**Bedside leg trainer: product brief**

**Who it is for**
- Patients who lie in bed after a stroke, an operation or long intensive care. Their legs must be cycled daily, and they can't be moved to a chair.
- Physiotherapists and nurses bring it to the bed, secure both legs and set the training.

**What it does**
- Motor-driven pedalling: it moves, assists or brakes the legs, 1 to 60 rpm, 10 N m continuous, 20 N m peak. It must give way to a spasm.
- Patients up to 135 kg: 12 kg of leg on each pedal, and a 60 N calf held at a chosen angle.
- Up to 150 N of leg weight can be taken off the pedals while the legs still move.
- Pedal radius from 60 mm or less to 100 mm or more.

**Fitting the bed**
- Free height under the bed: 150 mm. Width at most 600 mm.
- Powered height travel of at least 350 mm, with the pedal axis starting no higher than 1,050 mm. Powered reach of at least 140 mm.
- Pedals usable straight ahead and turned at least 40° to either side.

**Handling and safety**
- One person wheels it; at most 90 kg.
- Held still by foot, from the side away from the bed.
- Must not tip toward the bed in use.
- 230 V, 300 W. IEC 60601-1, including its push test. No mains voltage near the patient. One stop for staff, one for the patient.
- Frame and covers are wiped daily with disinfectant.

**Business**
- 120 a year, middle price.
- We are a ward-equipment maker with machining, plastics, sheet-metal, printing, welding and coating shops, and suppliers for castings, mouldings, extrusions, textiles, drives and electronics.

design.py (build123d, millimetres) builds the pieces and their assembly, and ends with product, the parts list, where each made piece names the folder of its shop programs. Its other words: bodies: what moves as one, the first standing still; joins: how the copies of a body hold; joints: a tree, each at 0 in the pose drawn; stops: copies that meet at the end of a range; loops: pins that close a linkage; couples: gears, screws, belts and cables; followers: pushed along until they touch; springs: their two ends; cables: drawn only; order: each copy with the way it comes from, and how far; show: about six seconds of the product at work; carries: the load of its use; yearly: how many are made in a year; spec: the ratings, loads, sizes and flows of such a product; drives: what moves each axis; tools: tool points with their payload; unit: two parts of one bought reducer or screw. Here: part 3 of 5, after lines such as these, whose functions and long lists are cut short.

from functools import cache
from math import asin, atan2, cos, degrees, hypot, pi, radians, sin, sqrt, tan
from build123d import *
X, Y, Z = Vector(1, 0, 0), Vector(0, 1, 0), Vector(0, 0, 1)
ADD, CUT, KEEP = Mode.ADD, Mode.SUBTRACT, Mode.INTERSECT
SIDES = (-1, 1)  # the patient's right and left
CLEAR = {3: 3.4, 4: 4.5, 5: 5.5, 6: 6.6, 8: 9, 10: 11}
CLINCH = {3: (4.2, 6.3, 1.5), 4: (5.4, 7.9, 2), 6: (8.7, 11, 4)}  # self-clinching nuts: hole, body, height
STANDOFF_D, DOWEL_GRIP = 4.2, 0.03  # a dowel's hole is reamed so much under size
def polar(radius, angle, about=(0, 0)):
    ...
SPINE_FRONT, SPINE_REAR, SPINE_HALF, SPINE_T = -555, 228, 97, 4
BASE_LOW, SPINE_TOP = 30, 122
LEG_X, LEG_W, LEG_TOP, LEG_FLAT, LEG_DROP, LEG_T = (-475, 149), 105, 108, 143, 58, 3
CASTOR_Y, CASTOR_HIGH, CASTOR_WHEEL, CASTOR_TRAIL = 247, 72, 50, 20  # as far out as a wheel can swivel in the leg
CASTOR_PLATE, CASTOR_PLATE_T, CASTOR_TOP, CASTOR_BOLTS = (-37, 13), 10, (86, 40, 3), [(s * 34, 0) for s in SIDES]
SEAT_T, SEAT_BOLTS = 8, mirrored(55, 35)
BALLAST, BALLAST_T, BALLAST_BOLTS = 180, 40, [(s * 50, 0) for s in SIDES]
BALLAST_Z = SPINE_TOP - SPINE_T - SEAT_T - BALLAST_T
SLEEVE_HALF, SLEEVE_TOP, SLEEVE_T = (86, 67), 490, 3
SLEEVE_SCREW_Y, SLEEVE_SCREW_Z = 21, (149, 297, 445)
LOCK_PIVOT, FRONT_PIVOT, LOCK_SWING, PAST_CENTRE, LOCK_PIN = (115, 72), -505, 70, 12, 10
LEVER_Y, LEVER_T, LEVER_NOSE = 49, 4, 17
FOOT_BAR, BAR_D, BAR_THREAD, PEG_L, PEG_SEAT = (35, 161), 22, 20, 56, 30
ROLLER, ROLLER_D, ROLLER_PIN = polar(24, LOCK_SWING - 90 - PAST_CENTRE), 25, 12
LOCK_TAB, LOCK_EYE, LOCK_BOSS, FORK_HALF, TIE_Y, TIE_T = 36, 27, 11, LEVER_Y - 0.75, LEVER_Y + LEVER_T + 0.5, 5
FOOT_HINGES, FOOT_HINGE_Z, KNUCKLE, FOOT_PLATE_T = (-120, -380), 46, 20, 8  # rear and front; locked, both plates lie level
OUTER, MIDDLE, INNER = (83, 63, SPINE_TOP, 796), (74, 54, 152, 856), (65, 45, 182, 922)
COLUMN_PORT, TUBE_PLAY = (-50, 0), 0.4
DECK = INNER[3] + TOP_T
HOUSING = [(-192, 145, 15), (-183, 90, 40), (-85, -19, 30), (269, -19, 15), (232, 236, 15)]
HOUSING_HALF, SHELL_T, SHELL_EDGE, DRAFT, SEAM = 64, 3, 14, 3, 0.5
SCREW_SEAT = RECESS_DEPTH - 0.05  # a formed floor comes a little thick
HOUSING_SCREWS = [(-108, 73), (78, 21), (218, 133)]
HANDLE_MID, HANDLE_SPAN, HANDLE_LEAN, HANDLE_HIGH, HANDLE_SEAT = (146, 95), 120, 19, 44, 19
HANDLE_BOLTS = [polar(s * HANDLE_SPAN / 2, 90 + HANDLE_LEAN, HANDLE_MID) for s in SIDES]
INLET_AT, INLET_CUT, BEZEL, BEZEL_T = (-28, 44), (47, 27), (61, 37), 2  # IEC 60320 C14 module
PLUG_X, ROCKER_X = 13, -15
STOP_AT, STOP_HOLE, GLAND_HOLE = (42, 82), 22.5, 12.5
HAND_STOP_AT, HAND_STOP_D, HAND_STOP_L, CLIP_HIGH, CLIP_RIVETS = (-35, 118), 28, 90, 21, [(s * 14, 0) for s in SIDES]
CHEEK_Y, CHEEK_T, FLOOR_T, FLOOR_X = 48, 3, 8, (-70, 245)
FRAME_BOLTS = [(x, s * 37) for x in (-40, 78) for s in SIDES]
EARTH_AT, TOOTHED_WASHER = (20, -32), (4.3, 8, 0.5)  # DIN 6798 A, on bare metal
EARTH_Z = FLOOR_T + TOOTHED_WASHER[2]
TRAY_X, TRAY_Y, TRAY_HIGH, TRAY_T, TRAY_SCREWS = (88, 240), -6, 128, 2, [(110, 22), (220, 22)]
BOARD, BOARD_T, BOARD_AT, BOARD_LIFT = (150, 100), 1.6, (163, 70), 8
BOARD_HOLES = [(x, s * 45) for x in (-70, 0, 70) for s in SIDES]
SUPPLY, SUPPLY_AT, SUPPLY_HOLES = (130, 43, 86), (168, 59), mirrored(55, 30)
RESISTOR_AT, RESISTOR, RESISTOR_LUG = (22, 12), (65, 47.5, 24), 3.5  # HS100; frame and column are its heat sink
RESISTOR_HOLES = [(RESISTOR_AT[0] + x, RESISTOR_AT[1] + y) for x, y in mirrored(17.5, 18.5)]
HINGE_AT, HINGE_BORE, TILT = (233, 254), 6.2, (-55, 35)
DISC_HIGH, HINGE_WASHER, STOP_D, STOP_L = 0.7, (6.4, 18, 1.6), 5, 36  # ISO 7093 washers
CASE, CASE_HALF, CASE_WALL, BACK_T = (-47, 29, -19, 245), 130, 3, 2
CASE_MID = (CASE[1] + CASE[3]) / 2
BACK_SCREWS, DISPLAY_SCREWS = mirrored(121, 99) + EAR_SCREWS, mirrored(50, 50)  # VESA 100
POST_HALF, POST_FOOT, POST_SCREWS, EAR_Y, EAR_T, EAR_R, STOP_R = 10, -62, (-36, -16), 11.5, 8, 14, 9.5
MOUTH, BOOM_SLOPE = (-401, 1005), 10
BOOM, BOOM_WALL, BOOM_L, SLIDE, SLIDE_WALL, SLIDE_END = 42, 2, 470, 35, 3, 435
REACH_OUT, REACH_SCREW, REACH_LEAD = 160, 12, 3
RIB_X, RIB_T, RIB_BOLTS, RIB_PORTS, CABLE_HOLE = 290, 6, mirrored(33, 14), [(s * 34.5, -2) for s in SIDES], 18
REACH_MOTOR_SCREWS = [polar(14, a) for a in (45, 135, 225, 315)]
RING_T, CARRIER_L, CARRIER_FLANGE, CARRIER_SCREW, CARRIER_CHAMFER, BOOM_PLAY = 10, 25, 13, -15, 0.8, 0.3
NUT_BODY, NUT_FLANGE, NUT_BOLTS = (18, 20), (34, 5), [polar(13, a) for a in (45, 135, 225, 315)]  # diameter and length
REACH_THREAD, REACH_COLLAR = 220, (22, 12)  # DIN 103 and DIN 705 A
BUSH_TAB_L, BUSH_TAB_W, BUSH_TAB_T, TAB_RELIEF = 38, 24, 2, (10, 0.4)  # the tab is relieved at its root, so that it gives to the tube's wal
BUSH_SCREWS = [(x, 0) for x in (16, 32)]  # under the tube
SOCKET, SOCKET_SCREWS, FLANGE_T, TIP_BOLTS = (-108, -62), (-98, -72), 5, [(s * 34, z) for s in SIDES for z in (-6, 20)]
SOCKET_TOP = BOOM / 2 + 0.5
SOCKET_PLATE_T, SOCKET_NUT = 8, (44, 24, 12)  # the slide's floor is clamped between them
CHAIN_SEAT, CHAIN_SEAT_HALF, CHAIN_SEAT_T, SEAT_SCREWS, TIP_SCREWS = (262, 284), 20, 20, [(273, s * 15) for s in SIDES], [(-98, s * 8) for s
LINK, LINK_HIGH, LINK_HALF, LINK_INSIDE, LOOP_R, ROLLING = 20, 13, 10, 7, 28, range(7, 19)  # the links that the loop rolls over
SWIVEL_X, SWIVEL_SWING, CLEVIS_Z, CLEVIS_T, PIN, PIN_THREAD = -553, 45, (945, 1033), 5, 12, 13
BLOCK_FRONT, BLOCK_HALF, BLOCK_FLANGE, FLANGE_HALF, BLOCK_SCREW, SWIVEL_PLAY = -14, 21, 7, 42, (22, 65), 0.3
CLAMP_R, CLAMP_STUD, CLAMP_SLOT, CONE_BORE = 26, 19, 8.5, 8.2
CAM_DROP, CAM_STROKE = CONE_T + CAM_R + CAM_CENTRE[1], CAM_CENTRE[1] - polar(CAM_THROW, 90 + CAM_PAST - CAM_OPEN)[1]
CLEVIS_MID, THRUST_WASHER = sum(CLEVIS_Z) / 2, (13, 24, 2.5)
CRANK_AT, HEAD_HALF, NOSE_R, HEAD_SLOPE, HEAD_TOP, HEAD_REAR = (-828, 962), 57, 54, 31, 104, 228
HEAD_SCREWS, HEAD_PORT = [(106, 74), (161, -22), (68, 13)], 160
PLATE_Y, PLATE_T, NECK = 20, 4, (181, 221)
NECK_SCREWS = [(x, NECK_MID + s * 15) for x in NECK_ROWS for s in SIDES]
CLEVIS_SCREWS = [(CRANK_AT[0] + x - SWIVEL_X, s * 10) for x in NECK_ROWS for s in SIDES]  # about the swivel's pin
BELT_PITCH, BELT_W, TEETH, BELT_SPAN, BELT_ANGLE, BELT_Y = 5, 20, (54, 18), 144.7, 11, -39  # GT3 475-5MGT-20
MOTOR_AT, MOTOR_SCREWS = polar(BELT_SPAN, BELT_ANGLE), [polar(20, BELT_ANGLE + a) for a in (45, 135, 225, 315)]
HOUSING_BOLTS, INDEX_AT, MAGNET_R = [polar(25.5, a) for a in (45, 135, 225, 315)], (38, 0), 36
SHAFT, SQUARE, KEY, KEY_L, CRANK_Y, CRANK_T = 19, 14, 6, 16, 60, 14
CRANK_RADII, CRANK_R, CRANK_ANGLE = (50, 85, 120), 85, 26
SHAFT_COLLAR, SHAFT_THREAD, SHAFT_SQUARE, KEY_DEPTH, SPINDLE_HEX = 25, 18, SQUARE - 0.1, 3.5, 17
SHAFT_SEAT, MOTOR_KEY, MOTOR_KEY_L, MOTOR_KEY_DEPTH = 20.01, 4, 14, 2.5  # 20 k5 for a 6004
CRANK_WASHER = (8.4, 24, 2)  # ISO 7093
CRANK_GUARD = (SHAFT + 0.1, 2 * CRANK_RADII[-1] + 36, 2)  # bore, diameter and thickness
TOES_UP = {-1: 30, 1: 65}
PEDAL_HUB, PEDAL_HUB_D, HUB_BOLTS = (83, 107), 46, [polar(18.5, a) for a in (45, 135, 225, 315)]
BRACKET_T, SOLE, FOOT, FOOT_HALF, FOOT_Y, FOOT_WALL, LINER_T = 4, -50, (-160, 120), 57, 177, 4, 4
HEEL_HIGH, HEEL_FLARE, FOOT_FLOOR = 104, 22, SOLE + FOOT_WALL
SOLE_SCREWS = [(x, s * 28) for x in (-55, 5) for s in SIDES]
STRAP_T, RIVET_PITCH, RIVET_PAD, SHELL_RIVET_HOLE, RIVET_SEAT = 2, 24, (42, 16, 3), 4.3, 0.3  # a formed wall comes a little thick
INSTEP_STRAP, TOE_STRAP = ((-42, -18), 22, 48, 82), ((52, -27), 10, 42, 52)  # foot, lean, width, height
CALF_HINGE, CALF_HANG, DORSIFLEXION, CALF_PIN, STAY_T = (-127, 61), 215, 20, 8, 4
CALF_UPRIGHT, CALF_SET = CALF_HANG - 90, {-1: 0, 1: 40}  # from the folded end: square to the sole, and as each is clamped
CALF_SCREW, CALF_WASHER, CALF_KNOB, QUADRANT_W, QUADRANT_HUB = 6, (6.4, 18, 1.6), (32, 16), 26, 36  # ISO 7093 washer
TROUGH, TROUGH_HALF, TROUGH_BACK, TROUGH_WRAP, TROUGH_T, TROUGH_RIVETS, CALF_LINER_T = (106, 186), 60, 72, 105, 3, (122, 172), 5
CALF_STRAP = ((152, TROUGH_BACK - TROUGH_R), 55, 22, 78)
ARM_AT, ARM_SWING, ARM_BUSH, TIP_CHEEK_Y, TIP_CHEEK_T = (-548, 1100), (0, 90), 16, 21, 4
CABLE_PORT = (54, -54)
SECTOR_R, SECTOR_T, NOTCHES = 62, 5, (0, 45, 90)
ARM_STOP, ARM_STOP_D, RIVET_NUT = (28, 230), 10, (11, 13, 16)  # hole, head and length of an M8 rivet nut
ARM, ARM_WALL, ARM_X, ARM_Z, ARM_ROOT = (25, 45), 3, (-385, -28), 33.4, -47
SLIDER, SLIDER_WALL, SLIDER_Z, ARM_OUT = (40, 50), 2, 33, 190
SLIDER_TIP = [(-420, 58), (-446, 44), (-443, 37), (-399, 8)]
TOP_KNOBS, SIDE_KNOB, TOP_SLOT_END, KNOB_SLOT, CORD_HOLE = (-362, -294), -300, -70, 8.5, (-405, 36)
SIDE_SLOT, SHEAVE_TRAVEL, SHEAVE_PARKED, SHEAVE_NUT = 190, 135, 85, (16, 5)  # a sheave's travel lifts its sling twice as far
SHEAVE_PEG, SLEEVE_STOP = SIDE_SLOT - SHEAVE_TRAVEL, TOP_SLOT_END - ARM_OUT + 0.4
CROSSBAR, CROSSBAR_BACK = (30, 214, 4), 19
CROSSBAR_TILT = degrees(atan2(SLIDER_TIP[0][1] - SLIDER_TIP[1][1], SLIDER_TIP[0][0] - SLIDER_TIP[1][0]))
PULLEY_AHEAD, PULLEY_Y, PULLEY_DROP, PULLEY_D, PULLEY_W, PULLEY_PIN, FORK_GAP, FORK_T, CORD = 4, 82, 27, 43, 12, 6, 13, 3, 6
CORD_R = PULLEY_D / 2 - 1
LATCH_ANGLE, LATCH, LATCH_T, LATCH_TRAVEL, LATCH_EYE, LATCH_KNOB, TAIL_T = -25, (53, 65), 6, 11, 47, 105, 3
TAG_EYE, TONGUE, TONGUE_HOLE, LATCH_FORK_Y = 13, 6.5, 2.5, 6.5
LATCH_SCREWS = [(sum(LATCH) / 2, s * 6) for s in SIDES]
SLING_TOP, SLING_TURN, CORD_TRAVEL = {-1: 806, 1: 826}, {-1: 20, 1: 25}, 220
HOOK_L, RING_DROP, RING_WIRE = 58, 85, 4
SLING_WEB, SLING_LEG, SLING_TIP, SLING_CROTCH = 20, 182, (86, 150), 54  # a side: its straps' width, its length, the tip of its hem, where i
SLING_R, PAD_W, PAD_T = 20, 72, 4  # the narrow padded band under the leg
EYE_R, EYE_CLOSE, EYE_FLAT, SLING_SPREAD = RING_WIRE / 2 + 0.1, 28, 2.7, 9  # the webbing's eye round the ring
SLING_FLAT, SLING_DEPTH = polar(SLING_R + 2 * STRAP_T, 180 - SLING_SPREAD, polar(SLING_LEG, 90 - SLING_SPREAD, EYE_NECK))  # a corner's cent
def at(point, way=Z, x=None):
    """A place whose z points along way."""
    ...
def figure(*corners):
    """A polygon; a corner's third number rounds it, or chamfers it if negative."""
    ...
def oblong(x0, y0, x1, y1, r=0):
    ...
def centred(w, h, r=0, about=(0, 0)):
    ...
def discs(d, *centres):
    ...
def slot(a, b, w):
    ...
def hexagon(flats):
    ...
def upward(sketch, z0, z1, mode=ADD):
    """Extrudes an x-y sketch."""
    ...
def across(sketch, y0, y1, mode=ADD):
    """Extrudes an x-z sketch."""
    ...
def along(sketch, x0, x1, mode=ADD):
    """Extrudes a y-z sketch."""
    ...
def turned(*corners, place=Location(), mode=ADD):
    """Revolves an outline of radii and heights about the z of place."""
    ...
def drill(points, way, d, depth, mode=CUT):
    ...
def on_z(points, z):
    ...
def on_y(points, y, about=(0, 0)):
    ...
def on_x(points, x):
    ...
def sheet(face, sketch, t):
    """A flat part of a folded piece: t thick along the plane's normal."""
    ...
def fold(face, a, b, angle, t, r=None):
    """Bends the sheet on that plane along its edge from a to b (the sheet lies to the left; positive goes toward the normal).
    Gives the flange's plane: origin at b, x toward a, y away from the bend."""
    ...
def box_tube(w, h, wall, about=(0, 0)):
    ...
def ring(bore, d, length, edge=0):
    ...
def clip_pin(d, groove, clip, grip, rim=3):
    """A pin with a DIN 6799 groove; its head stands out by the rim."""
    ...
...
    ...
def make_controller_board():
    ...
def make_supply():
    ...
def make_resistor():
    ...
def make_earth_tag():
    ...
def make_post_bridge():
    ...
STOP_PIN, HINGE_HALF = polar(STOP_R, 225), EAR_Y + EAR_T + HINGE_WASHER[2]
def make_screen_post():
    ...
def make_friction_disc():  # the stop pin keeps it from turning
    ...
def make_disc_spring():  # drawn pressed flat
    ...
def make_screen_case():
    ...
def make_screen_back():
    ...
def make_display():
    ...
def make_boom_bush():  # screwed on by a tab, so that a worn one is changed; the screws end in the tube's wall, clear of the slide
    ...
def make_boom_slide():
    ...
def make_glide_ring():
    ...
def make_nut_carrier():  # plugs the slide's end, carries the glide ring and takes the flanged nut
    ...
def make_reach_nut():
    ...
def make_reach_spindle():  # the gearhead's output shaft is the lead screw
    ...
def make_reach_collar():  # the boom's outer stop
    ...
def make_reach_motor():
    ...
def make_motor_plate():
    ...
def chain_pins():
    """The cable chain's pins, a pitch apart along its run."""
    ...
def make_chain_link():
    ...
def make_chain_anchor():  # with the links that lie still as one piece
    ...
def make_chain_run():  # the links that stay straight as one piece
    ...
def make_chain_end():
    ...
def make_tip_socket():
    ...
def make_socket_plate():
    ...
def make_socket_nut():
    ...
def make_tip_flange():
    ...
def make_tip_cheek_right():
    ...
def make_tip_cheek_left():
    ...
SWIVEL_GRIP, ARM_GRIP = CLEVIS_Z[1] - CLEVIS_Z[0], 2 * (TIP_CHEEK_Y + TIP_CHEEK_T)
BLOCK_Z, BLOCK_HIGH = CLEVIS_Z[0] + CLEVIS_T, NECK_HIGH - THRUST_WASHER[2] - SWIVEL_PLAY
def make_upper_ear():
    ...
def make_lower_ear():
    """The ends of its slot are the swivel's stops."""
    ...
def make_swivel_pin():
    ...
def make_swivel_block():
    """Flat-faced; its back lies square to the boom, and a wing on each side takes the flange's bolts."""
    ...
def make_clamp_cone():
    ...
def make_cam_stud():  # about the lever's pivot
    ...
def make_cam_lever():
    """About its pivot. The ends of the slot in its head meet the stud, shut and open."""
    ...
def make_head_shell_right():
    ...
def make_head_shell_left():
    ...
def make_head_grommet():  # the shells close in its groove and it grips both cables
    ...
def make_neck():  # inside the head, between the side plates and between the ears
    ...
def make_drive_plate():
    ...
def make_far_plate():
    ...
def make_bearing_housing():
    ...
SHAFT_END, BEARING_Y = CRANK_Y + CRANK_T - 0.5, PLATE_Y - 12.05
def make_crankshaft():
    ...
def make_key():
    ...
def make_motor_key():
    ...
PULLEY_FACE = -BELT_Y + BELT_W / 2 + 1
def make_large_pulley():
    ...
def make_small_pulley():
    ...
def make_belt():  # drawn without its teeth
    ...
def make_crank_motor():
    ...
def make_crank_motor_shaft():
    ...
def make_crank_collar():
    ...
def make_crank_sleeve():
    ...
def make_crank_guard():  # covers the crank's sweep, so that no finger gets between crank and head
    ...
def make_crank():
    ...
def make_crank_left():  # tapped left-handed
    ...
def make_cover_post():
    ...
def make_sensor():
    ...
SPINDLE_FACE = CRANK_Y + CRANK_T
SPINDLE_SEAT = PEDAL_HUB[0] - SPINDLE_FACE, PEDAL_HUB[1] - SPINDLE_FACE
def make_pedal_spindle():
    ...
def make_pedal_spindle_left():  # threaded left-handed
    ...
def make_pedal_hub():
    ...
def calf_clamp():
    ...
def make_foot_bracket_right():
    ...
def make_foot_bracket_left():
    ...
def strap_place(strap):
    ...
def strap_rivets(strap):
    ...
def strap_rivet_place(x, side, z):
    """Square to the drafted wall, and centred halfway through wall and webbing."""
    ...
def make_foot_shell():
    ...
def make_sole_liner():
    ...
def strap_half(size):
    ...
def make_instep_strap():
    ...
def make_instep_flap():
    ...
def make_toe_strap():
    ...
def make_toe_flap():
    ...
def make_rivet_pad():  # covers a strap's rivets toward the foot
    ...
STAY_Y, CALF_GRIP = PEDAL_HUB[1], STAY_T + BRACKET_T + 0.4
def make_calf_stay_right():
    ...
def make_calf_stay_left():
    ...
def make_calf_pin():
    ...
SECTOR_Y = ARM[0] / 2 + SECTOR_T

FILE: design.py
def slider_slots():
    """The top slot, whose ends stop the sleeve, and the side slot in which the sheaves are set."""
    return slot((TOP_KNOBS[0] + 0.2, 0), (TOP_SLOT_END, 0), KNOB_SLOT), slot((SIDE_KNOB + 0.2, SLIDER_Z), (SIDE_KNOB + SIDE_SLOT - 0.4, SLIDER_Z), KNOB_SLOT)


def make_arm_sleeve():
    top, low, half = SLIDER_Z + SLIDER[1] / 2, SLIDER_Z - SLIDER[1] / 2, SLIDER[0] / 2
    with BuildPart() as part:
        along(box_tube(*SLIDER, SLIDER_WALL, (0, SLIDER_Z)), SLIDER_TIP[1][0], ARM_ROOT - 6)
        across(figure(*SLIDER_TIP, (ARM_ROOT, low), (ARM_ROOT, top)), -half, half, KEEP)
        upward(slider_slots()[0], top - SLIDER_WALL, top, CUT)
        across(slider_slots()[1], -half, half, CUT)
        for s in SIDES:
            turned((0, 0), (CORD / 2 + 1.5, 0), (CORD / 2 + 0.5, -1), (CORD / 2 + 0.5, -half), (0, -half), place=at(*on_y([CORD_HOLE], s * half), Y * s), mode=CUT)
    return part.part


def make_crossbar():
    with BuildPart() as part:
        upward(centred(*CROSSBAR[:2], 4), 0, CROSSBAR[2])
    return part.part


def make_pulley_ear():
    with BuildPart() as part:
        across(figure((-11, 0), (11, 0), (11, -PULLEY_DROP - 9, 10), (-11, -PULLEY_DROP - 9, 10)), 0, FORK_T)
        drill([(0, 0, -PULLEY_DROP)], Y, PULLEY_PIN, FORK_T)
    return part.part


def sheave(bore):
    r, half = PULLEY_D / 2, PULLEY_W / 2
    with BuildPart() as part:
        turned((bore / 2, -half, -0.4), (r, -half, -0.5), (r, -3.5), (CORD_R - CORD / 2, -3.5, 3), (CORD_R - CORD / 2, 3.5, 3), (r, 3.5), (r, half, -0.5), (bore / 2, half, -0.4))
    return part.part


def make_cord_pulley():
    return sheave(PULLEY_PIN + 0.1)


def make_cord_sheave():
    return sheave(KNOB_SLOT)


def make_sheave_nut():  # slides inside the sleeve; a screw's head in the slot keeps it straight and stops it
    half, t = SHEAVE_NUT[0] / 2, SHEAVE_NUT[1]
    with BuildPart() as part:
        upward(figure((-12, -half, 4), (SHEAVE_PEG + 8, -half, half - 1), (SHEAVE_PEG + 8, half, half - 1), (-12, half, 4)), -t, 0)
        drill([(0, 0, 0)], -Z, 8, t)
        drill([(SHEAVE_PEG, 0, 0)], -Z, 4, t)
    return part.part


PULLEY_GRIP = FORK_GAP + 2 * FORK_T + 0.6


def make_pulley_pin():
    return clip_pin(PULLEY_PIN, 5, 0.7, PULLEY_GRIP)


def star_knob(stud):
    with BuildPart() as part:
        turned((0, 0), (11, 0, -0.5), (11, 15, 2), (25, 15, 3), (25, 28, 7), (7, 28), (6, 26), (0, 26))
        upward(discs(18, *[polar(31, 360 * k / 7) for k in range(7)]), 14, 28, CUT)
        turned((0, 0), (4, 0), (4, -stud, -0.6), (0, -stud))
    return part.part


def make_top_knob():
    return star_knob(18)


def make_side_knob():
    return star_knob(20)


def make_latch_bar():
    with BuildPart() as part:
        upward(oblong(LATCH[0], -ARM_GRIP / 2, LATCH[1], ARM_GRIP / 2, 1), -LATCH_T / 2, LATCH_T / 2)
        drill(on_z(LATCH_SCREWS, -LATCH_T / 2), Z, 4, LATCH_T)
    return part.part


def make_latch_tail():
    """The spring hooks into its tongue; the finger beside that carries the fork."""
    neck, wide, root, tip = SECTOR_Y - SECTOR_T - 0.5, TIP_CHEEK_Y - 0.5, LATCH_EYE + 3, LATCH_EYE - 4
    half = [(SECTOR_R + 4, neck), (SECTOR_R + 4, wide, 2), (85, wide, 10), (LATCH_KNOB + 16, 13, 10)]
    front = [(root, -neck, 2), (root, -TONGUE / 2), (tip, -TONGUE / 2, 3), (tip, TONGUE / 2, 3), (root, TONGUE / 2), (root, LATCH_FORK_Y), (30, LATCH_FORK_Y), (30, neck, 2)]
    with BuildPart() as part:
        upward(figure(*half, *[(c[0], -c[1], *c[2:]) for c in reversed(half)], *front), 0, TAIL_T)
        drill(on_z(LATCH_SCREWS, 0), Z, CLEAR[4], TAIL_T)
        drill([(LATCH_EYE, 0, 0)], Z, TONGUE_HOLE, TAIL_T)
        drill([(LATCH_KNOB, 0, 0)], Z, CLEAR[5], TAIL_T)
    return part.part


def make_latch_fork():  # rides on the arm's pin, so that a pull on the knob can't cock the bar
    front, rear, half = -LATCH_TRAVEL - 5, LATCH_EYE + 3, PIN / 2 + 5
    with BuildPart() as part:
        across(figure((front, -half, 2), (16, -half, 10), (rear, -6, 2), (rear, LATCH_T / 2), (26, LATCH_T / 2), (16, half, 6), (front, half, 2)), 0, TAIL_T)
        across(slot((front - PIN, 0), (2, 0), PIN + 0.3), 0, TAIL_T, CUT)
    return part.part


def make_spring_tag():  # hangs on the arm's pin and takes the spring's other hook
    with BuildPart() as part:
        across(discs(PIN + 7), -TAIL_T / 2, TAIL_T / 2)
        across(slot((0, 0), (TAG_EYE + 0.5, 0), TONGUE), -TAIL_T / 2, TAIL_T / 2)
        drill([(0, -TAIL_T / 2, 0)], Y, PIN + 0.2, TAIL_T)
        drill([(TAG_EYE, -TAIL_T / 2, 0)], Y, TONGUE_HOLE, TAIL_T)
    return part.part


def make_latch_knob():
    with BuildPart() as part:
        turned((0, 10), (2.5, 10), (2.5, 0), (8, 0, -0.5), (8, 11), (13, 11, 2), (13, 27, 5), (0, 27))
    return part.part


def latch_spring_ends():
    """About the latch's own axes."""
    eye = Vector(LATCH_EYE, 0, (LATCH_T + TAIL_T) / 2)
    return eye.normalized() * TAG_EYE, eye


def make_latch_spring():
    return coil(LATCH_SPRING, latch_spring_ends())


# Slings

def make_hook():
    """A snap hook with a ferrule for the cord."""
    with BuildPart() as part:
        turned((0, 0), (5, 0), (7, -6, 3), (7, -20, 3), (2, -26), (2, -HOOK_L + 17), (0, -HOOK_L + 17))
        with Locations(at((0, 0, -HOOK_L + 8), X)):
            Torus(8, 2.2)
    return part.part


def make_ring():
    top, half = -HOOK_L + 2.2 + RING_WIRE / 2, 21
    with BuildPart() as part:
        with BuildLine(Plane.XZ) as wire:
            FilletPolyline((-half, -RING_DROP), (half, -RING_DROP), (half, top), (-half, top), radius=[3, 3, half - 1, half - 1], close=True)
        with BuildSketch(Plane(wire.wire() @ 0, z_dir=wire.wire() % 0)):
            Circle(RING_WIRE / 2)
        sweep(path=wire.wire())
    return part.part


def sling_side(top):
    """Three straps that fan out from the eye to a curved hem, with two open windows between them."""
    half, (tip, low) = SLING_WEB / 2, SLING_TIP
    edge = [(top, 0), (top, 22, 40), (tip, low, 4), (tip - 24, SLING_LEG - 12, 60), (PAD_W / 2, SLING_LEG)]
    window = [(half, SLING_CROTCH, 2), (tip - 26, low - 2, 3), (half, SLING_LEG - SLING_WEB, 3)]
    with BuildSketch() as sketch:
        add(figure(*edge, *[(-u, *rest) for u, *rest in reversed(edge)]))
        for s in SIDES:
            add(figure(*[(s * u, *rest) for u, *rest in window[::s]]), mode=CUT)
    return Pos(top, 0) * sketch.sketch


def make_sling_harness():
    """Webbing, stitched shut under the ring's bar; its two sides meet under the pad. Its origin lies on the bar."""
    top, out = 18.3, Vector(0, cos(radians(EYE_CLOSE)), -sin(radians(EYE_CLOSE)))
    near, fan = Plane(out * EYE_R, x_dir=X, z_dir=out), sling_side(top)
    with BuildPart() as part:
        far = fold(near, (-top, 0), (top, 0), -180 - 2 * EYE_CLOSE, STRAP_T, EYE_R)
        for face, x in ((near, -top), (far, 0)):
            sheet(face, oblong(x, 0, x + 2 * top, EYE_FLAT), STRAP_T)
            hanging = fold(face, (x + 2 * top, EYE_FLAT), (x, EYE_FLAT), EYE_CLOSE + SLING_SPREAD, STRAP_T)
            sheet(hanging, fan, STRAP_T)
            under = fold(hanging, (top + PAD_W / 2, SLING_LEG), (top - PAD_W / 2, SLING_LEG), -90 - SLING_SPREAD, STRAP_T, SLING_R)
            sheet(under, oblong(0, 0, PAD_W, SLING_FLAT - 0.5), STRAP_T)
    return part.part


def make_sling_pad():
    """Box-stitched over both ends of the harness. Its origin lies between the centres of its two bends."""
    floor, half = Plane.XY.offset(-SLING_R), PAD_W / 2
    with BuildPart() as part:
        sheet(floor, centred(PAD_W, 2 * SLING_FLAT), PAD_T)
        for s in SIDES:
            fold(floor, (s * half, s * SLING_FLAT), (-s * half, s * SLING_FLAT), 90, PAD_T, SLING_R - PAD_T)
    return part.part


# Standard parts

CAP_HEAD = {3: 5.5, 4: 7, 5: 8.5, 6: 10, 8: 13, 10: 16}
BUTTON_HEAD = {3: 5.7, 4: 7.6, 5: 9.5, 6: 10.5, 8: 14}
NUTS = {6: (10, 5.2, 7), 10: (16, 8.4, 11.4)}
WASHERS = {8: (8.4, 16, 1.6), 10: (10.5, 20, 2)}
CLIPS = {5: (11, 0.7), 6: (12, 0.7), 8: (16, 1), 9: (18.5, 1.1)}
BEARINGS = {6004: (20, 27, 42, 12), 6001: (12, 17.1, 28, 8)}

@cache
def screw(kind, m, length):
    r, tip = m / 2, min(0.12 * m, 0.6)
    with BuildPart() as part:
        if kind == "ISO4762":
            head, top = [(r, 0), (CAP_HEAD[m] / 2, 0), (CAP_HEAD[m] / 2, m, -0.1 * m)], m
        elif kind == "ISO7380":
            head, top = [(r, 0), (BUTTON_HEAD[m] / 2, 0), (BUTTON_HEAD[m] / 2, 0.1 * m), (0.7 * m, 0.55 * m, 0.4 * m)], 0.55 * m
        elif kind == "ISO10642":
            head, top = [(r, -0.62 * m), (1.12 * m, 0)], 0
        elif kind == "TAPPING":
            head, top = [(r, 0), (2.75, 0), (2.75, 2.4, 1)], 2.4
        else:
            head, top = [(r, 0)], 0
        turned((0, -length), (r, -length, -tip), *head, (0, top))
        upward(hexagon(0.8 * m if kind == "ISO4762" else 0.55 * m), top - 0.4 * m, top, CUT)
    return part.part


@cache
def locknut(m):
    flats, body, high = NUTS[m]
    with BuildPart() as part:
        upward(hexagon(flats), 0, body)
        turned((0, body), (0.47 * flats, body), (0.4 * flats, high), (0, high))
        drill([(0, 0, 0)], Z, m, high)
    return part.part


@cache
def thin_nut(m, pitch=None):
    flats = {8: 13, 10: 16}[m]
    with BuildPart() as part:
        upward(hexagon(flats), 0, m / 2)
        turned((m / 2, 0), (0.575 * flats, 0, -0.9), (0.575 * flats, m / 2, -0.9), (m / 2, m / 2), mode=KEEP)
    return part.part


@cache
def washer(m):
    return ring(*WASHERS[m])


@cache
def clip(groove):
    d, t = CLIPS[groove]
    with BuildPart() as part:
        add(ring(groove, d, t))
        upward(oblong(0, -0.425 * groove, d, 0.425 * groove), 0, t, CUT)
    return part.part


@cache
def bearing(number, inner):
    bore, split, d, w = BEARINGS[number]
    return ring(bore, split, w) if inner else ring(split + 0.1, d, w)


@cache
def dowel(d, length):
    with BuildPart() as part:
        turned((0, 0), (d / 2, 0, -0.1 * d), (d / 2, length, -0.1 * d), (0, length))
    return part.part


@cache
def rivet(grip):
    with BuildPart() as part:
        turned((0, 2.4), (3.5, 2.4, 2.2), (3.5, 0), (2, 0), (2, -grip), (3.5, -grip), (3.5, -grip - 2.4, 2.2), (0, -grip - 2.4))
    return part.part


@cache
def cap_rivet(d, grip):
    with BuildPart() as part:
        turned((0, 1), (4.5, 1, 0.8), (4.5, 0), (d / 2, 0), (d / 2, -grip), (4.5, -grip), (4.5, -grip - 1, 0.8), (0, -grip - 1))
    return part.part


@cache
def clinch_nut(m):
    hole, body, high = CLINCH[m]
    with BuildPart() as part:
        turned((m / 2, -0.9), (hole / 2, -0.9), (hole / 2, 0), (body / 2, 0), (body / 2, high), (m / 2, high))
    return part.part


# Where the groups stand

LOCK = Pos(LOCK_PIVOT[0], 0, LOCK_PIVOT[1])
LOCKS = [LOCK, Pos(FRONT_PIVOT, 0, LOCK_PIVOT[1])]
ROLLERS = [place * Pos(ROLLER[0], 0, ROLLER[1]) for place in LOCKS]
HANGERS = [Pos(x, 0, FOOT_HINGE_Z) for x in FOOT_HINGES]
FOOT_SEATS = [plate_place(k) * Pos(x, y, PLATE_UNDER) for k in (0, 1) for x, y in floor_feet(k)]
TOP = Pos(0, 0, DECK)
HOUSING_TOP = TOP * Location((HOUSING[0][0], 0, HOUSING[0][1]), (0, -degrees(atan2(HOUSING[-1][1] - HOUSING[0][1], HOUSING[-1][0] - HOUSING[0][0])), 0))
STOP_CLIP = TOP * at((HAND_STOP_AT[0], HOUSING_HALF, HAND_STOP_AT[1]), Y, X)
GLAND = TOP * at((INLET_AT[0], HOUSING_HALF, INLET_AT[1]), Y, X)
HINGE = TOP * Pos(HINGE_AT[0], 0, HINGE_AT[1])
ON_BOOM = Location((MOUTH[0], 0, MOUTH[1]), (0, -BOOM_SLOPE, 0))
ON_HEAD = Pos(CRANK_AT[0], 0, CRANK_AT[1])
ON_CRANK = ON_HEAD * Rot(0, -CRANK_ANGLE, 0)
ON_BELT = ON_HEAD * Rot(0, -BELT_ANGLE, 0)
ON_ARM = Pos(ARM_AT[0], 0, ARM_AT[1])
CHEEK_PORT = ON_ARM * at((CABLE_PORT[0], ARM_GRIP / 2, CABLE_PORT[1]), Y, X)
ON_LATCH = ON_ARM * Rot(0, -LATCH_ANGLE, 0)
ON_CROSSBAR = ON_ARM * Location((SLIDER_TIP[0][0], 0, SLIDER_TIP[0][1]), (0, -CROSSBAR_TILT, 0)) * Pos(-CROSSBAR_BACK, 0, 0)
CASTORS = [*[Pos(x, s * CASTOR_Y, CASTOR_HIGH) for x in LEG_X for s in SIDES], Pos(SPINE_FRONT + CASTOR_PLATE[0], 0, CASTOR_HIGH)]  # one under each leg and one in the nose
CASTOR_SEATS = [place * Rot(0, 0, turn) for place, turn in zip(CASTORS, (180, 0, 180, 0, 90))]
WHEELS = [p * at((CASTOR_TRAIL, 0, CASTOR_WHEEL / 2 - CASTOR_HIGH), Y) for p in CASTORS]
REACH_OUTPUT = ON_BOOM * at((BOOM_L, 0, 0), X, -Z)
REACH_NUT = ON_BOOM * at((SLIDE_END + CARRIER_FLANGE, 0, 0), X, -Z)
REACH_STOP = ON_BOOM * at((SLIDE_END - CARRIER_L - REACH_OUT, 0, 0), -X, Z)
ON_BLOCK = Pos(SWIVEL_X, 0, BLOCK_Z)
SHAFT_AT = ON_CRANK * at((0, 0, 0), Y, X)
MOTOR_FACE = ON_BELT * at((BELT_SPAN, -PLATE_Y, 0), Y, X)
SMALL_PULLEY = ON_BELT * at((BELT_SPAN, BELT_Y, 0), Y, X)
INLET = TOP * at((INLET_AT[0], -HOUSING_HALF - BEZEL_T, INLET_AT[1]), -Y, X)
BOARD_FACE = TOP * at((BOARD_AT[0], TRAY_Y - BOARD_LIFT, BOARD_AT[1]), -Y, X)
WALL_PLUG = at((660, 160, 18), (-0.96, -0.28, 0))
CRANKS = {s: ON_CRANK * at((0, s * CRANK_Y, 0), Y * s, X * -s) for s in SIDES}
SPINDLES = {s: CRANKS[s] * Pos(CRANK_R, 0, CRANK_T) for s in SIDES}
PEDALS = {s: Location((SPINDLES[s].position.X, 0, SPINDLES[s].position.Z), (0, -TOES_UP[s], 0)) for s in SIDES}
FEET = {s: PEDALS[s] * Pos(0, s * FOOT_Y, 0) for s in SIDES}
CALVES = {s: PEDALS[s] * Location((CALF_HINGE[0], 0, CALF_HINGE[1]), (0, CALF_SET[s] - CALF_HANG, 0)) for s in SIDES}
INSTEP_STRAPS, TOE_STRAPS = ({s: FEET[s] * strap_place(size) * Rot(0, 0, 90 - 90 * s) for s in SIDES} for size in (INSTEP_STRAP, TOE_STRAP))  # their tabs point away from the crank
CALF_STRAPS = {s: CALVES[s] * Location((CALF_STRAP[0][0], s * FOOT_Y, CALF_STRAP[0][1]), (180, CALF_STRAP[1], 0)) * Rot(0, 0, 90 + 90 * s) for s in SIDES}
CALF_PINS, CALF_CLAMPS = ({s: PEDALS[s] * at(*on_y([point], s * (STAY_Y + BRACKET_T)), Y * -s, -X) for s in SIDES} for point in (CALF_HINGE, calf_clamp()))
RIVET_PADS = [on[s] * at((0, k * strap_half(size), 0), Y * -k, X) for s in SIDES for on, size in ((INSTEP_STRAPS, INSTEP_STRAP), (TOE_STRAPS, TOE_STRAP)) for k in SIDES]
SHEAVE_NUTS = {s: ON_ARM * at((SIDE_KNOB, s * (SLIDER[0] / 2 - SLIDER_WALL), SLIDER_Z), Y * s, X) for s in SIDES}
CLAMP = Pos(SWIVEL_X + CLAMP_R, 0, CLEVIS_Z[0])
CAM = CLAMP * Pos(0, 0, -CAM_DROP)
PULLEYS = {s: ON_CROSSBAR * at((-PULLEY_AHEAD, s * PULLEY_Y, -PULLEY_DROP), Y * -s) for s in SIDES}
SLINGS = {s: Location((PULLEYS[s].position.X - CORD_R, s * PULLEY_Y, SLING_TOP[s]), (0, 0, SLING_TURN[s])) for s in SIDES}
LINKS = [ON_BOOM * at(a, (b - a).cross(Y), b - a) for a, b in zip(chain_pins(), chain_pins()[1:])]
HAND = {-1: "right", 1: "left"}
HERE = Location()


def spots(group, points, way):
    return [group * at(p, way) for p in points]


def both(group, points, y, facing=1):
    """Places on both sides that face outward, or with -1 inward."""
    return [group * at(p, Y * s * facing) for s in SIDES for p in on_y(points, s * y)]


def coil_place(ends):
    return at(ends[0], ends[1] - ends[0])


# Standard parts: name, size and places; z points the way that each comes from
# Screws without a locknut go in with medium threadlocker, which isn't listed as a join
PEDAL_BODIES, CALF_BODIES, SHEAVE_BODIES = ([f"{HAND[s]} {name}" for s in SIDES] for name in ("pedal", "calf rest", "sheave"))
FITTINGS = {
    "Column bolt": ("ISO4762 M8x20", "base", spots(HERE, on_z(SEAT_BOLTS, SPINE_TOP - SPINE_T - SEAT_T), -Z)),
    "Castor screw": ("ISO7380 M8x12", "base", [p for seat in CASTOR_SEATS for p in spots(seat, on_z(CASTOR_BOLTS, -CASTOR_TOP[2]), -Z)]),
    "Ballast washer": ("ISO7089 M8", "base", spots(HERE, on_z(BALLAST_BOLTS, BALLAST_Z), -Z)),
    "Ballast bolt": ("ISO4762 M8x50", "base", spots(HERE, on_z(BALLAST_BOLTS, BALLAST_Z - 1.6), -Z)),
    "Sleeve screw": ("ISO7380 M4x10", "base", [at((a * SLEEVE_HALF[0], b * SLEEVE_SCREW_Y, z), X * a) for a in SIDES for b in SIDES for z in SLEEVE_SCREW_Z]),
    "Peg screw": ("ISO4762 M8x50", "lock", both(LOCK, [FOOT_BAR], LEVER_Y + LEVER_T + PEG_SEAT)),
    "Lock clip": ("DIN6799 8", "base", [place * at((0, s * (FORK_HALF - SPINE_T + LOCK_GRIP), 0), Y * s, Z) for place in LOCKS for s in SIDES]),
    "Roller clip": ("DIN6799 9", "lock ties", [place * at((0, TIE_Y + TIE_T - ROLLER_GRIP, 0), -Y, X * -s) for place, s in zip(ROLLERS, SIDES)]),
    "Knuckle clip": ("DIN6799 8", "base", [place * at((0, FORK_HALF - KNUCKLE_GRIP, 0), -Y, Z) for place in HANGERS]),
    "Foot nut": ("ISO4035 M10", ["rear feet", "front feet"], [seat * at((0, 0, 0), -Z) for seat in FOOT_SEATS]),
    "Top plate screw": ("ISO10642 M6x25", "top", spots(TOP, on_z(ports(INNER), 0), Z)),
    "Frame washer": ("ISO7089 M8", "top", spots(TOP, on_z(FRAME_BOLTS, FLOOR_T), Z)),
    "Frame bolt": ("ISO4762 M8x16", "top", spots(TOP, on_z(FRAME_BOLTS, FLOOR_T + 1.6), Z)),
    "Earth screw": ("ISO4762 M4x8", "top", spots(TOP, on_z([EARTH_AT], EARTH_Z + 1), Z)),
    "Tray nut": ("CLINCH M4", "top", spots(TOP, on_z(TRAY_SCREWS, FLOOR_T + TRAY_T), Z)),
    "Tray screw": ("ISO7380 M4x12", "top", spots(TOP, on_z(TRAY_SCREWS, 0), -Z)),
    "Board standoff": ("STANDOFF M3x10", "top", spots(TOP, on_y(BOARD_HOLES, TRAY_Y + TRAY_T, BOARD_AT), -Y)),
    "Board screw": ("ISO7380 M3x6", "top", spots(BOARD_FACE, on_z(BOARD_HOLES, BOARD_T), Z)),
    "Supply screw": ("ISO7380 M3x6", "top", spots(TOP, on_y(SUPPLY_HOLES, TRAY_Y, SUPPLY_AT), -Y)),
    "Resistor screw": ("ISO4762 M4x10", "top", spots(TOP, on_z(RESISTOR_HOLES, FLOOR_T + RESISTOR_LUG), Z)),
    "Clip rivet": ("RIVET 4x6", "top", spots(STOP_CLIP, on_z(CLIP_RIVETS, 3), Z)),
    "Handle nut": ("CLINCH M6", "top", both(TOP, HANDLE_BOLTS, CHEEK_Y, -1)),
    "Handle screw": ("ISO4762 M6x40", "top", both(TOP, HANDLE_BOLTS, HOUSING_HALF + 0.5 + HANDLE_SEAT)),
    "Housing nut": ("CLINCH M4", "top", both(TOP, HOUSING_SCREWS, CHEEK_Y, -1)),
    "Housing screw": ("ISO7380 M4x8", "top", both(TOP, HOUSING_SCREWS, HOUSING_HALF - SCREW_SEAT)),
    "Bridge nut": ("CLINCH M4", "top", both(TOP, bridge_bolts(), CHEEK_Y - CHEEK_T, -1)),
    "Bridge screw": ("ISO7380 M4x8", "top", both(TOP, bridge_bolts(), CHEEK_Y + CHEEK_T)),
    "Post screw": ("ISO4762 M6x12", "top", spots(HINGE, [(x, 0, POST_FOOT - CHEEK_T) for x in POST_SCREWS], -Z)),
    "Hinge screw": ("ISO4762 M6x55", "top", [HINGE * at((0, -HINGE_HALF, 0), -Y)]),
    "Hinge nut": ("ISO7040 M6", "top", [HINGE * at((0, HINGE_HALF + 2 * DISC_HIGH, 0), Y)]),
    "Tilt stop": ("ISO2338 5x36", "top", spots(HINGE, on_y([STOP_PIN], -STOP_L / 2), Y)),
    "Back screw": ("TAPPING 2.9x9.5", "screen", spots(HINGE * Pos(0, 0, CASE_MID), on_x(BACK_SCREWS, CASE[2] + BACK_T), X)),
    "Display screw": ("ISO7380 M4x8", "screen", spots(HINGE * Pos(0, 0, CASE_MID), on_x(DISPLAY_SCREWS, CASE[2] + BACK_T), X)),
    "Motor plate screw": ("ISO4762 M5x12", "top", spots(ON_BOOM, on_x(RIB_BOLTS, BOOM_L + RIB_T), X)),
    "Reach motor screw": ("ISO4762 M3x12", "top", spots(ON_BOOM, on_x(REACH_MOTOR_SCREWS, BOOM_L), -X)),
    "Collar screw": ("ISO4026 M6x6", "reach spindle", [REACH_STOP * at((REACH_SCREW / 2 + 6, 0, REACH_COLLAR[1] / 2), X)]),
    "Reach nut screw": ("ISO4762 M4x12", "boom", spots(REACH_NUT, on_z(NUT_BOLTS, NUT_FLANGE[1]), Z)),
    "Carrier screw": ("ISO10642 M4x10", "boom", both(ON_BOOM, [(SLIDE_END + CARRIER_SCREW, 0)], SLIDE / 2)),
    "Bush screw": ("ISO7380 M3x4", "top", spots(ON_BOOM, on_z(BUSH_SCREWS, -BOOM / 2 - BUSH_TAB_T), -Z)),
    "Socket nut screw": ("ISO10642 M4x10", "boom", [ON_BOOM * at((sum(SOCKET) / 2, 0, -SLIDE / 2), -Z)]),
    "Socket screw": ("ISO7380 M8x25", "boom", spots(ON_BOOM, [(x, 0, SOCKET_TOP - BOOM - SOCKET_PLATE_T) for x in SOCKET_SCREWS], -Z)),
    "Chain seat screw": ("ISO4762 M4x10", "top", spots(ON_BOOM, on_z(SEAT_SCREWS, BOOM / 2 + CHAIN_SEAT_T + 2), Z)),
    "Chain tip screw": ("ISO4762 M3x6", "boom", spots(ON_BOOM, on_z(TIP_SCREWS, SOCKET_TOP + 3), Z)),
    "Clevis screw": ("ISO4762 M5x12", "boom", spots(ON_BOOM, on_x(TIP_BOLTS, SOCKET[0]), X)),
    "Swivel washer": ("ISO7089 M10", "head", [at((SWIVEL_X, 0, CLEVIS_Z[0]), -Z)]),
    "Swivel nut": ("ISO7040 M10", "head", [at((SWIVEL_X, 0, CLEVIS_Z[0] - 2), -Z)]),
    "Thrust washer": ("NYLON M12", "head", [ON_BLOCK * Pos(0, 0, BLOCK_HIGH + SWIVEL_PLAY)]),
    "Block screw": ("ISO7380 M5x8", "boom", spots(ON_BLOCK, on_y([BLOCK_SCREW], -BLOCK_HALF), -Y)),  # closes a thread for accessories
    "Ear screw": ("ISO4762 M6x16", "head", [p for s, z in zip(SIDES, CLEVIS_Z) for p in spots(Pos(SWIVEL_X, 0, 0), on_z(CLEVIS_SCREWS, z), Z * s)]),
    "Neck screw": ("ISO4762 M6x16", "head", both(ON_HEAD, NECK_SCREWS, PLATE_Y + PLATE_T)),
    "Bearing housing screw": ("ISO7380 M4x12", "head", both(ON_HEAD, HOUSING_BOLTS, PLATE_Y + PLATE_T)),
    "Crank motor screw": ("ISO7380 M5x12", "head", spots(ON_HEAD, on_y(MOTOR_SCREWS, -PLATE_Y - PLATE_T, MOTOR_AT), -Y)),
    "Index nut": ("ISO4035 M8x1", "head", [ON_HEAD * at((INDEX_AT[0], -PLATE_Y, INDEX_AT[1]), Y, Z)]),
    "Pulley set screw": ("ISO4026 M4x5", "motor shaft", [SMALL_PULLEY * at((11, 0, 0), X)]),
    "Head shell screw": ("ISO7380 M4x10", "head", both(ON_HEAD, HEAD_SCREWS, HEAD_HALF - SCREW_SEAT)),
    "Crank screw": ("ISO7380 M8x16", "crank", both(ON_HEAD, [(0, 0)], SPINDLE_FACE + CRANK_WASHER[2])),
    "Pedal clip": ("DIN6799 9", "crank", [SPINDLES[s] * Pos(0, 0, SPINDLE_SEAT[1]) for s in SIDES]),
    "Pedal hub screw": ("ISO7380 M4x10", PEDAL_BODIES, [p for s in SIDES for p in spots(PEDALS[s], on_y(HUB_BOLTS, s * (PEDAL_HUB[1] + BRACKET_T)), Y * s)]),
    "Sole screw": ("ISO10642 M4x8", PEDAL_BODIES, [p for s in SIDES for p in spots(FEET[s], on_z(SOLE_SCREWS, FOOT_FLOOR), Z)]),
    "Strap rivet": ("CAPPED 4x6.3", PEDAL_BODIES, [FEET[s] * strap_rivet_place(x, k, z) for s in SIDES for k in SIDES for x, z in strap_rivets(INSTEP_STRAP) + strap_rivets(TOE_STRAP)]),
    "Calf clip": ("DIN6799 6", PEDAL_BODIES, [CALF_PINS[s] * Pos(0, 0, CALF_GRIP) for s in SIDES]),
    "Calf screw": ("ISO7380 M6x20", PEDAL_BODIES, [CALF_CLAMPS[s] * Rot(180, 0, 0) for s in SIDES]),  # set fast in the bracket with thread lock, as the knob's stud
    "Trough rivet": ("CAPPED 4x7", CALF_BODIES, [CALVES[s] * at((x, s * FOOT_Y, TROUGH_BACK - TROUGH_T), -Z) for s in SIDES for x in TROUGH_RIVETS]),
    "Calf rivet": ("CAPPED 4x5.3", CALF_BODIES, [p for s in SIDES for p in both(CALF_STRAPS[s], [(0, 0)], TROUGH_HALF + STRAP_T)]),
    "Arm washer": ("ISO7089 M10", "boom", [ON_ARM * at((0, ARM_GRIP / 2, 0), Y)]),
    "Arm nut": ("ISO7040 M10", "boom", [ON_ARM * at((0, ARM_GRIP / 2 + 2, 0), Y)]),
    "Arm stop": ("ISO2338 10x50", "boom", spots(ON_ARM, on_y([polar(*ARM_STOP)], -ARM_GRIP / 2), Y)),
    "Sleeve stop": ("ISO7380 M4x6", "arm", [ON_ARM * Pos(SLEEVE_STOP, 0, ARM_Z + ARM[1] / 2)]),
    "Sheave peg": ("ISO7380 M4x5", SHEAVE_BODIES, [SHEAVE_NUTS[s] * Pos(SHEAVE_PEG, 0, 0) for s in SIDES]),
    "Sheave washer": ("ISO7089 M8", SHEAVE_BODIES, [SHEAVE_NUTS[s] * Pos(0, 0, SLIDER_WALL + PULLEY_W) for s in SIDES]),
    "Latch screw": ("ISO4762 M4x8", "latch", spots(ON_LATCH, on_z(LATCH_SCREWS, LATCH_T / 2 + TAIL_T), Z)),
    "Latch knob screw": ("ISO7380 M5x10", "latch", [ON_LATCH * at((LATCH_KNOB, 0, LATCH_T / 2), -Z)]),
    "Pulley clip": ("DIN6799 5", "sleeve", [PULLEYS[s] * at((0, 0, PULLEY_GRIP - FORK_GAP / 2 - FORK_T), Z, X) for s in SIDES]),
}


def standard(name):
    kind, size = name.split()
    numbers = [float(n) if "." in n else int(n) for n in size.lstrip("M").split("x")]
    makers = {"ISO7040": locknut, "ISO4035": thin_nut, "ISO7089": washer, "DIN6799": clip, "ISO2338": dowel,
              "RIVET": lambda d, grip: rivet(grip), "CAPPED": cap_rivet, "CLINCH": clinch_nut, "STANDOFF": lambda m, length: ring(m, STANDOFF_D, length),
              "NYLON": lambda m: ring(*THRUST_WASHER)}
    return makers[kind](*numbers) if kind in makers else screw(kind, *numbers)


def fitted(name):
    size, _, places = FITTINGS[name]
    shape = standard(size)
    return [place * shape for place in places]


def each(places, shape):
    return [place * shape for place in (places.values() if isinstance(places, dict) else places)]


if __name__ == "__main__":
    assembly = Compound(children=[
        HERE * make_spine(),  # Spine-1
        Pos(SPINE_REAR - SPINE_T, 0, 0) * make_rear_plate(),  # Rear plate-1
        Pos(SPINE_FRONT, 0, 0) * make_nose(),  # Nose-1
        *each([Location((x, s * SPINE_HALF, 0), (0, 0, 90 - 90 * s)) for x in LEG_X for s in SIDES], make_leg()),  # Leg
        *each([Pos(x, 0, 0) for x in (SPINE_FRONT, LEG_X[0] + LEG_W / 2 - SPINE_T)], make_bulkhead()),  # Bulkhead
        *each(CASTOR_SEATS, make_castor_plate()),  # Castor plate
        *each(CASTOR_SEATS, make_castor_stem()),  # Castor stem
        *each(CASTORS, make_castor_fork()),  # Castor fork
        *each(WHEELS, make_castor_wheel()),  # Castor wheel
        Pos(0, 0, SPINE_TOP - SPINE_T) * make_seat_plate(),  # Seat plate-1
        Pos(0, 0, BALLAST_Z) * make_ballast(),  # Ballast-1
        *each([Location((0, 0, SPINE_TOP), (0, 0, turn)) for turn in (0, 180)], make_sleeve_half()),  # Sleeve half
        *each(LOCKS, make_lock_bracket()),  # Lock bracket
        *each(HANGERS, make_foot_hanger()),  # Foot hanger
        *each([LOCK * Pos(0, y, 0) for y in (-LEVER_Y - LEVER_T, LEVER_Y)], make_lock_lever()),  # Lock lever
        LOCK * at(*on_y([FOOT_BAR], 0), Y) * make_lock_bar(),  # Lock bar-1
        *each(both(LOCK, [FOOT_BAR], LEVER_Y + LEVER_T), make_foot_peg()),  # Foot peg
        *each([LOCKS[1] * Pos(0, y, 0) for y in (-LEVER_Y - LEVER_T, LEVER_Y)], make_lock_link()),  # Lock link
        *each([ROLLERS[0] * Pos(0, y, 0) for y in (-TIE_Y - TIE_T, TIE_Y)], make_lock_tie()),  # Lock tie
        *each([place * at((0, 0.5 - LEVER_Y, 0), Y) for place in ROLLERS], make_lock_roller()),  # Lock roller
        *each([place * at((0, TIE_Y + TIE_T, 0), -Y) for place in ROLLERS], make_roller_pin()),  # Roller pin
        plate_place(0) * make_rear_foot_plate(),  # Rear foot plate-1
        plate_place(1) * make_front_foot_plate(),  # Front foot plate-1
        *each([plate_place(k) for k in (0, 1)], make_foot_knuckle()),  # Foot knuckle
        *each([spring_bar_place(k) for k in (0, 1)], make_spring_bar()),  # Spring bar
        *each([place * at((0, FORK_HALF, 0), -Y) for place in HANGERS], make_knuckle_pin()),  # Knuckle pin
        *each(FOOT_SEATS, make_floor_foot()),  # Floor foot
        *each(FOOT_SEATS, make_floor_grip()),  # Floor grip
        *each([p for place in LOCKS for p in both(place, [(0, 0)], FORK_HALF - SPINE_T)], make_lock_pin()),  # Lock pin
        coil_place(lock_spring_ends(0)) * make_lock_spring(),  # Lock spring-1
        coil_place(lock_spring_ends(1)) * make_front_lock_spring(),  # Front lock spring-1
        HERE * make_outer_tube(),  # Outer tube-1
        Pos(0, 0, OUTER[3]) * make_outer_cap(),  # Outer cap-1
        HERE * make_middle_tube(),  # Middle tube-1
        Pos(0, 0, MIDDLE[3]) * make_middle_cap(),  # Middle cap-1
        HERE * make_inner_tube(),  # Inner tube-1
        TOP * make_top_plate(),  # Top plate-1
        TOP * make_frame_floor(),  # Frame floor-1
        *each([TOP * Pos(0, y, 0) for y in (-CHEEK_Y - CHEEK_T, CHEEK_Y)], make_frame_cheek()),  # Frame cheek
        ON_BOOM * Pos(RIB_X, 0, 0) * make_front_rib(),  # Front rib-1
        ON_BOOM * Pos(BOOM_L, 0, 0) * make_rear_rib(),  # Rear rib-1
        *each([TOP * Pos(*COLUMN_PORT, FLOOR_T), *spots(ON_BOOM, on_x(RIB_PORTS, RIB_X), -X), CHEEK_PORT], make_cable_bush()),  # Cable bush
        ON_BOOM * make_boom_tube(),  # Boom tube-1
        ON_BOOM * Pos(0, 0, BOOM / 2) * make_chain_seat(),  # Chain seat-1
        TOP * make_tray(),  # Tray-1
        BOARD_FACE * make_controller_board(),  # Controller board-1
        TOP * Pos(SUPPLY_AT[0], TRAY_Y + TRAY_T, SUPPLY_AT[1]) * make_supply(),  # Power supply-1
        TOP * Pos(0, 0, FLOOR_T) * make_resistor(),  # Brake resistor-1
        TOP * Pos(*EARTH_AT, FLOOR_T) * ring(*TOOTHED_WASHER),  # Earth washer-1
        TOP * Location((*EARTH_AT, EARTH_Z), (0, 0, 180)) * make_earth_tag(),  # Earth tag-1
        TOP * make_housing_shell_right(),  # Housing shell right-1
        TOP * make_housing_shell_left(),  # Housing shell left-1
        HOUSING_TOP * Pos(0, 0, -SHELL_T) * make_seam_strip(),  # Seam strip-1
        *each(both(TOP, HANDLE_BOLTS, CHEEK_Y + CHEEK_T), make_handle_spacer()),  # Handle spacer
        *each([TOP * Location((HANDLE_MID[0], 0, HANDLE_MID[1]), (0, -HANDLE_LEAN, 0)) * at((0, s * (HOUSING_HALF + 0.5), 0), Y * s, Z) for s in SIDES], make_handle()),  # Handle
        INLET * Pos(0, 0, -BEZEL_T) * make_inlet_bezel(),  # Inlet bezel-1
        INLET * make_inlet(),  # Inlet-1
        INLET * Pos(ROCKER_X, 0, 0) * make_rocker(),  # Rocker-1
        INLET * Pos(PLUG_X, 0, 2.5) * make_cord_plug(),  # Cord plug-1
        WALL_PLUG * make_wall_plug(),  # Wall plug-1
        TOP * at((STOP_AT[0], HOUSING_HALF, STOP_AT[1]), Y) * make_stop_button(),  # Stop button-1
        TOP * at((STOP_AT[0], HOUSING_HALF - SHELL_T, STOP_AT[1]), -Y) * make_stop_nut(),  # Stop button nut-1

        STOP_CLIP * make_hand_stop_clip(),  # Hand stop clip-1
        STOP_CLIP * at((0, 0, CLIP_HIGH), X) * make_hand_stop(),  # Hand stop-1
        GLAND * make_cord_gland(),  # Cord gland-1
        GLAND * at((0, 0, -SHELL_T), -Z) * make_gland_nut(),  # Gland nut-1
        HINGE * make_post_bridge(),  # Post bridge-1
        HINGE * make_screen_post(),  # Screen post-1
        *each([HINGE * Pos(0, y, 0) for y in (-EAR_Y, POST_HALF)], make_friction_disc()),  # Friction disc
        *each(both(HINGE, [(0, 0)], EAR_Y + EAR_T), ring(*HINGE_WASHER)),  # Hinge washer
        *each([HINGE * at((0, HINGE_HALF + k * DISC_HIGH, 0), Y) for k in (0, 1)], make_disc_spring()),  # Disc spring
        HINGE * make_screen_case(),  # Screen case-1
        HINGE * Pos(CASE[2], 0, CASE_MID) * make_screen_back(),  # Screen back-1
        HINGE * Pos(CASE[2], 0, CASE_MID) * make_display(),  # Display-1
        ON_BOOM * make_boom_bush(),  # Boom bush-1
        ON_BOOM * make_boom_slide(),  # Boom slide-1
        ON_BOOM * Pos(SLIDE_END, 0, 0) * make_glide_ring(),  # Glide ring-1
        ON_BOOM * Pos(SLIDE_END, 0, 0) * make_nut_carrier(),  # Nut carrier-1
        REACH_NUT * make_reach_nut(),  # Reach nut-1
        REACH_OUTPUT * make_reach_spindle(),  # Reach spindle-1
        REACH_STOP * make_reach_collar(),  # Reach collar-1
        REACH_OUTPUT * make_reach_motor(),  # Reach motor-1
        ON_BOOM * Pos(BOOM_L, 0, 0) * make_motor_plate(),  # Motor plate-1
        ON_BOOM * make_chain_anchor(),  # Chain anchor-1
        *each([LINKS[k - 1] for k in ROLLING], make_chain_link()),  # Chain link
        ON_BOOM * make_chain_run(),  # Chain run-1
        ON_BOOM * make_chain_end(),  # Chain end-1
        ON_BOOM * make_tip_socket(),  # Tip socket-1
        ON_BOOM * Pos(0, 0, SOCKET_TOP - BOOM) * make_socket_plate(),  # Socket plate-1
        ON_BOOM * Pos(0, 0, SLIDE_WALL - SLIDE / 2) * make_socket_nut(),  # Socket nut-1
        ON_BOOM * Pos(SOCKET[0], 0, 0) * make_tip_flange(),  # Tip flange-1
        ON_ARM * Pos(0, -ARM_GRIP / 2, 0) * make_tip_cheek_right(),  # Tip cheek right-1
        ON_ARM * Pos(0, TIP_CHEEK_Y, 0) * make_tip_cheek_left(),  # Tip cheek left-1
        Pos(SWIVEL_X, 0, CLEVIS_Z[1] - CLEVIS_T) * make_upper_ear(),  # Upper ear-1
        Pos(SWIVEL_X, 0, CLEVIS_Z[0]) * make_lower_ear(),  # Lower ear-1
        at((SWIVEL_X, 0, CLEVIS_Z[1]), -Z) * make_swivel_pin(),  # Swivel pin-1
        ON_BLOCK * make_swivel_block(),  # Swivel block-1
        CLAMP * make_clamp_cone(),  # Clamp cone-1
        CAM * make_cam_stud(),  # Cam stud-1
        CAM * make_cam_lever(),  # Cam lever-1
        ON_HEAD * make_neck(),  # Neck-1
        ON_HEAD * Pos(0, -PLATE_Y - PLATE_T, 0) * make_drive_plate(),  # Drive plate-1
        ON_HEAD * Pos(0, PLATE_Y, 0) * make_far_plate(),  # Far plate-1
        ON_HEAD * at((0, -PLATE_Y, 0), Y, X) * make_bearing_housing(),  # Bearing housing-1
        *each(both(ON_HEAD, [(0, 0)], BEARING_Y), bearing(6004, False)),  # Crank bearing outer
        *each(both(ON_HEAD, [(0, 0)], BEARING_Y), bearing(6004, True)),  # Crank bearing inner
        SHAFT_AT * make_crankshaft(),  # Crankshaft-1
        SHAFT_AT * Pos(SHAFT / 2 - KEY_DEPTH, 0, BELT_Y) * make_key(),  # Key-1
        SHAFT_AT * make_large_pulley(),  # Large pulley-1
        SHAFT_AT * at((MAGNET_R, 0, BELT_Y + BELT_W / 2 + 1), -Z) * dowel(6, 3),  # Index magnet-1
        ON_HEAD * at((INDEX_AT[0], -PLATE_Y - PLATE_T - 3, INDEX_AT[1]), Y) * make_sensor(),  # Index sensor-1
        MOTOR_FACE * make_crank_motor(),  # Crank motor-1
        MOTOR_FACE * make_crank_motor_shaft(),  # Crank motor shaft-1
        SMALL_PULLEY * Pos(MOTOR_KEY_DEPTH - MOTOR_KEY - 6, 0, 0) * make_motor_key(),  # Motor key-1
        SMALL_PULLEY * make_small_pulley(),  # Small pulley-1
        ON_BELT * Pos(0, BELT_Y, 0) * make_belt(),  # Belt-1
        ON_HEAD * at((0, -PULLEY_FACE, 0), -Y) * make_crank_collar(),  # Crank collar-1
        ON_HEAD * at((0, BEARING_Y + 12, 0), Y) * make_crank_sleeve(),  # Crank sleeve-1
        *each(both(ON_HEAD, HEAD_SCREWS, PLATE_Y + PLATE_T), make_cover_post()),  # Cover post
        ON_HEAD * Pos(HEAD_PORT, 0, HEAD_TOP) * make_head_grommet(),  # Head grommet-1
        ON_HEAD * make_head_shell_right(),  # Head shell right-1
        ON_HEAD * make_head_shell_left(),  # Head shell left-1
        CRANKS[-1] * make_crank(),  # Crank-1
        CRANKS[1] * make_crank_left(),  # Crank left-1
        *each(both(ON_HEAD, [(0, 0)], SPINDLE_FACE), ring(*CRANK_WASHER)),  # Crank washer
        *each(both(ON_HEAD, [(0, 0)], CRANK_Y - CRANK_GUARD[2]), make_crank_guard()),  # Crank guard
        SPINDLES[-1] * make_pedal_spindle(),  # Pedal spindle-1
        SPINDLES[1] * make_pedal_spindle_left(),  # Pedal spindle left-1
        *each([SPINDLES[s] * Pos(0, 0, z) for s in SIDES for z in (SPINDLE_SEAT[0], SPINDLE_SEAT[1] - 8)], bearing(6001, True)),  # Pedal bearing inner
        *each([SPINDLES[s] * Pos(0, 0, z) for s in SIDES for z in (SPINDLE_SEAT[0], SPINDLE_SEAT[1] - 8)], bearing(6001, False)),  # Pedal bearing outer
        *each([PEDALS[s] * at((0, s * PEDAL_HUB[0], 0), Y * s, X) for s in SIDES], make_pedal_hub()),  # Pedal hub
        PEDALS[-1] * make_foot_bracket_right(),  # Foot bracket right-1
        PEDALS[1] * make_foot_bracket_left(),  # Foot bracket left-1
        *each(FEET, make_foot_shell()),  # Foot shell
        *each([FEET[s] * Pos(0, 0, FOOT_FLOOR) for s in SIDES], make_sole_liner()),  # Sole liner
        *each(INSTEP_STRAPS, make_instep_strap()),  # Instep strap
        *each(INSTEP_STRAPS, make_instep_flap()),  # Instep flap
        *each(TOE_STRAPS, make_toe_strap()),  # Toe strap
        *each(TOE_STRAPS, make_toe_flap()),  # Toe flap
        *each(RIVET_PADS, make_rivet_pad()),  # Rivet pad
        CALVES[-1] * make_calf_stay_right(),  # Calf stay right-1
        CALVES[1] * make_calf_stay_left(),  # Calf stay left-1
        *each(CALF_PINS, make_calf_pin()),  # Calf pin
        *each([CALF_CLAMPS[s] * Pos(0, 0, BRACKET_T + STAY_T) for s in SIDES], ring(*CALF_WASHER)),  # Calf washer
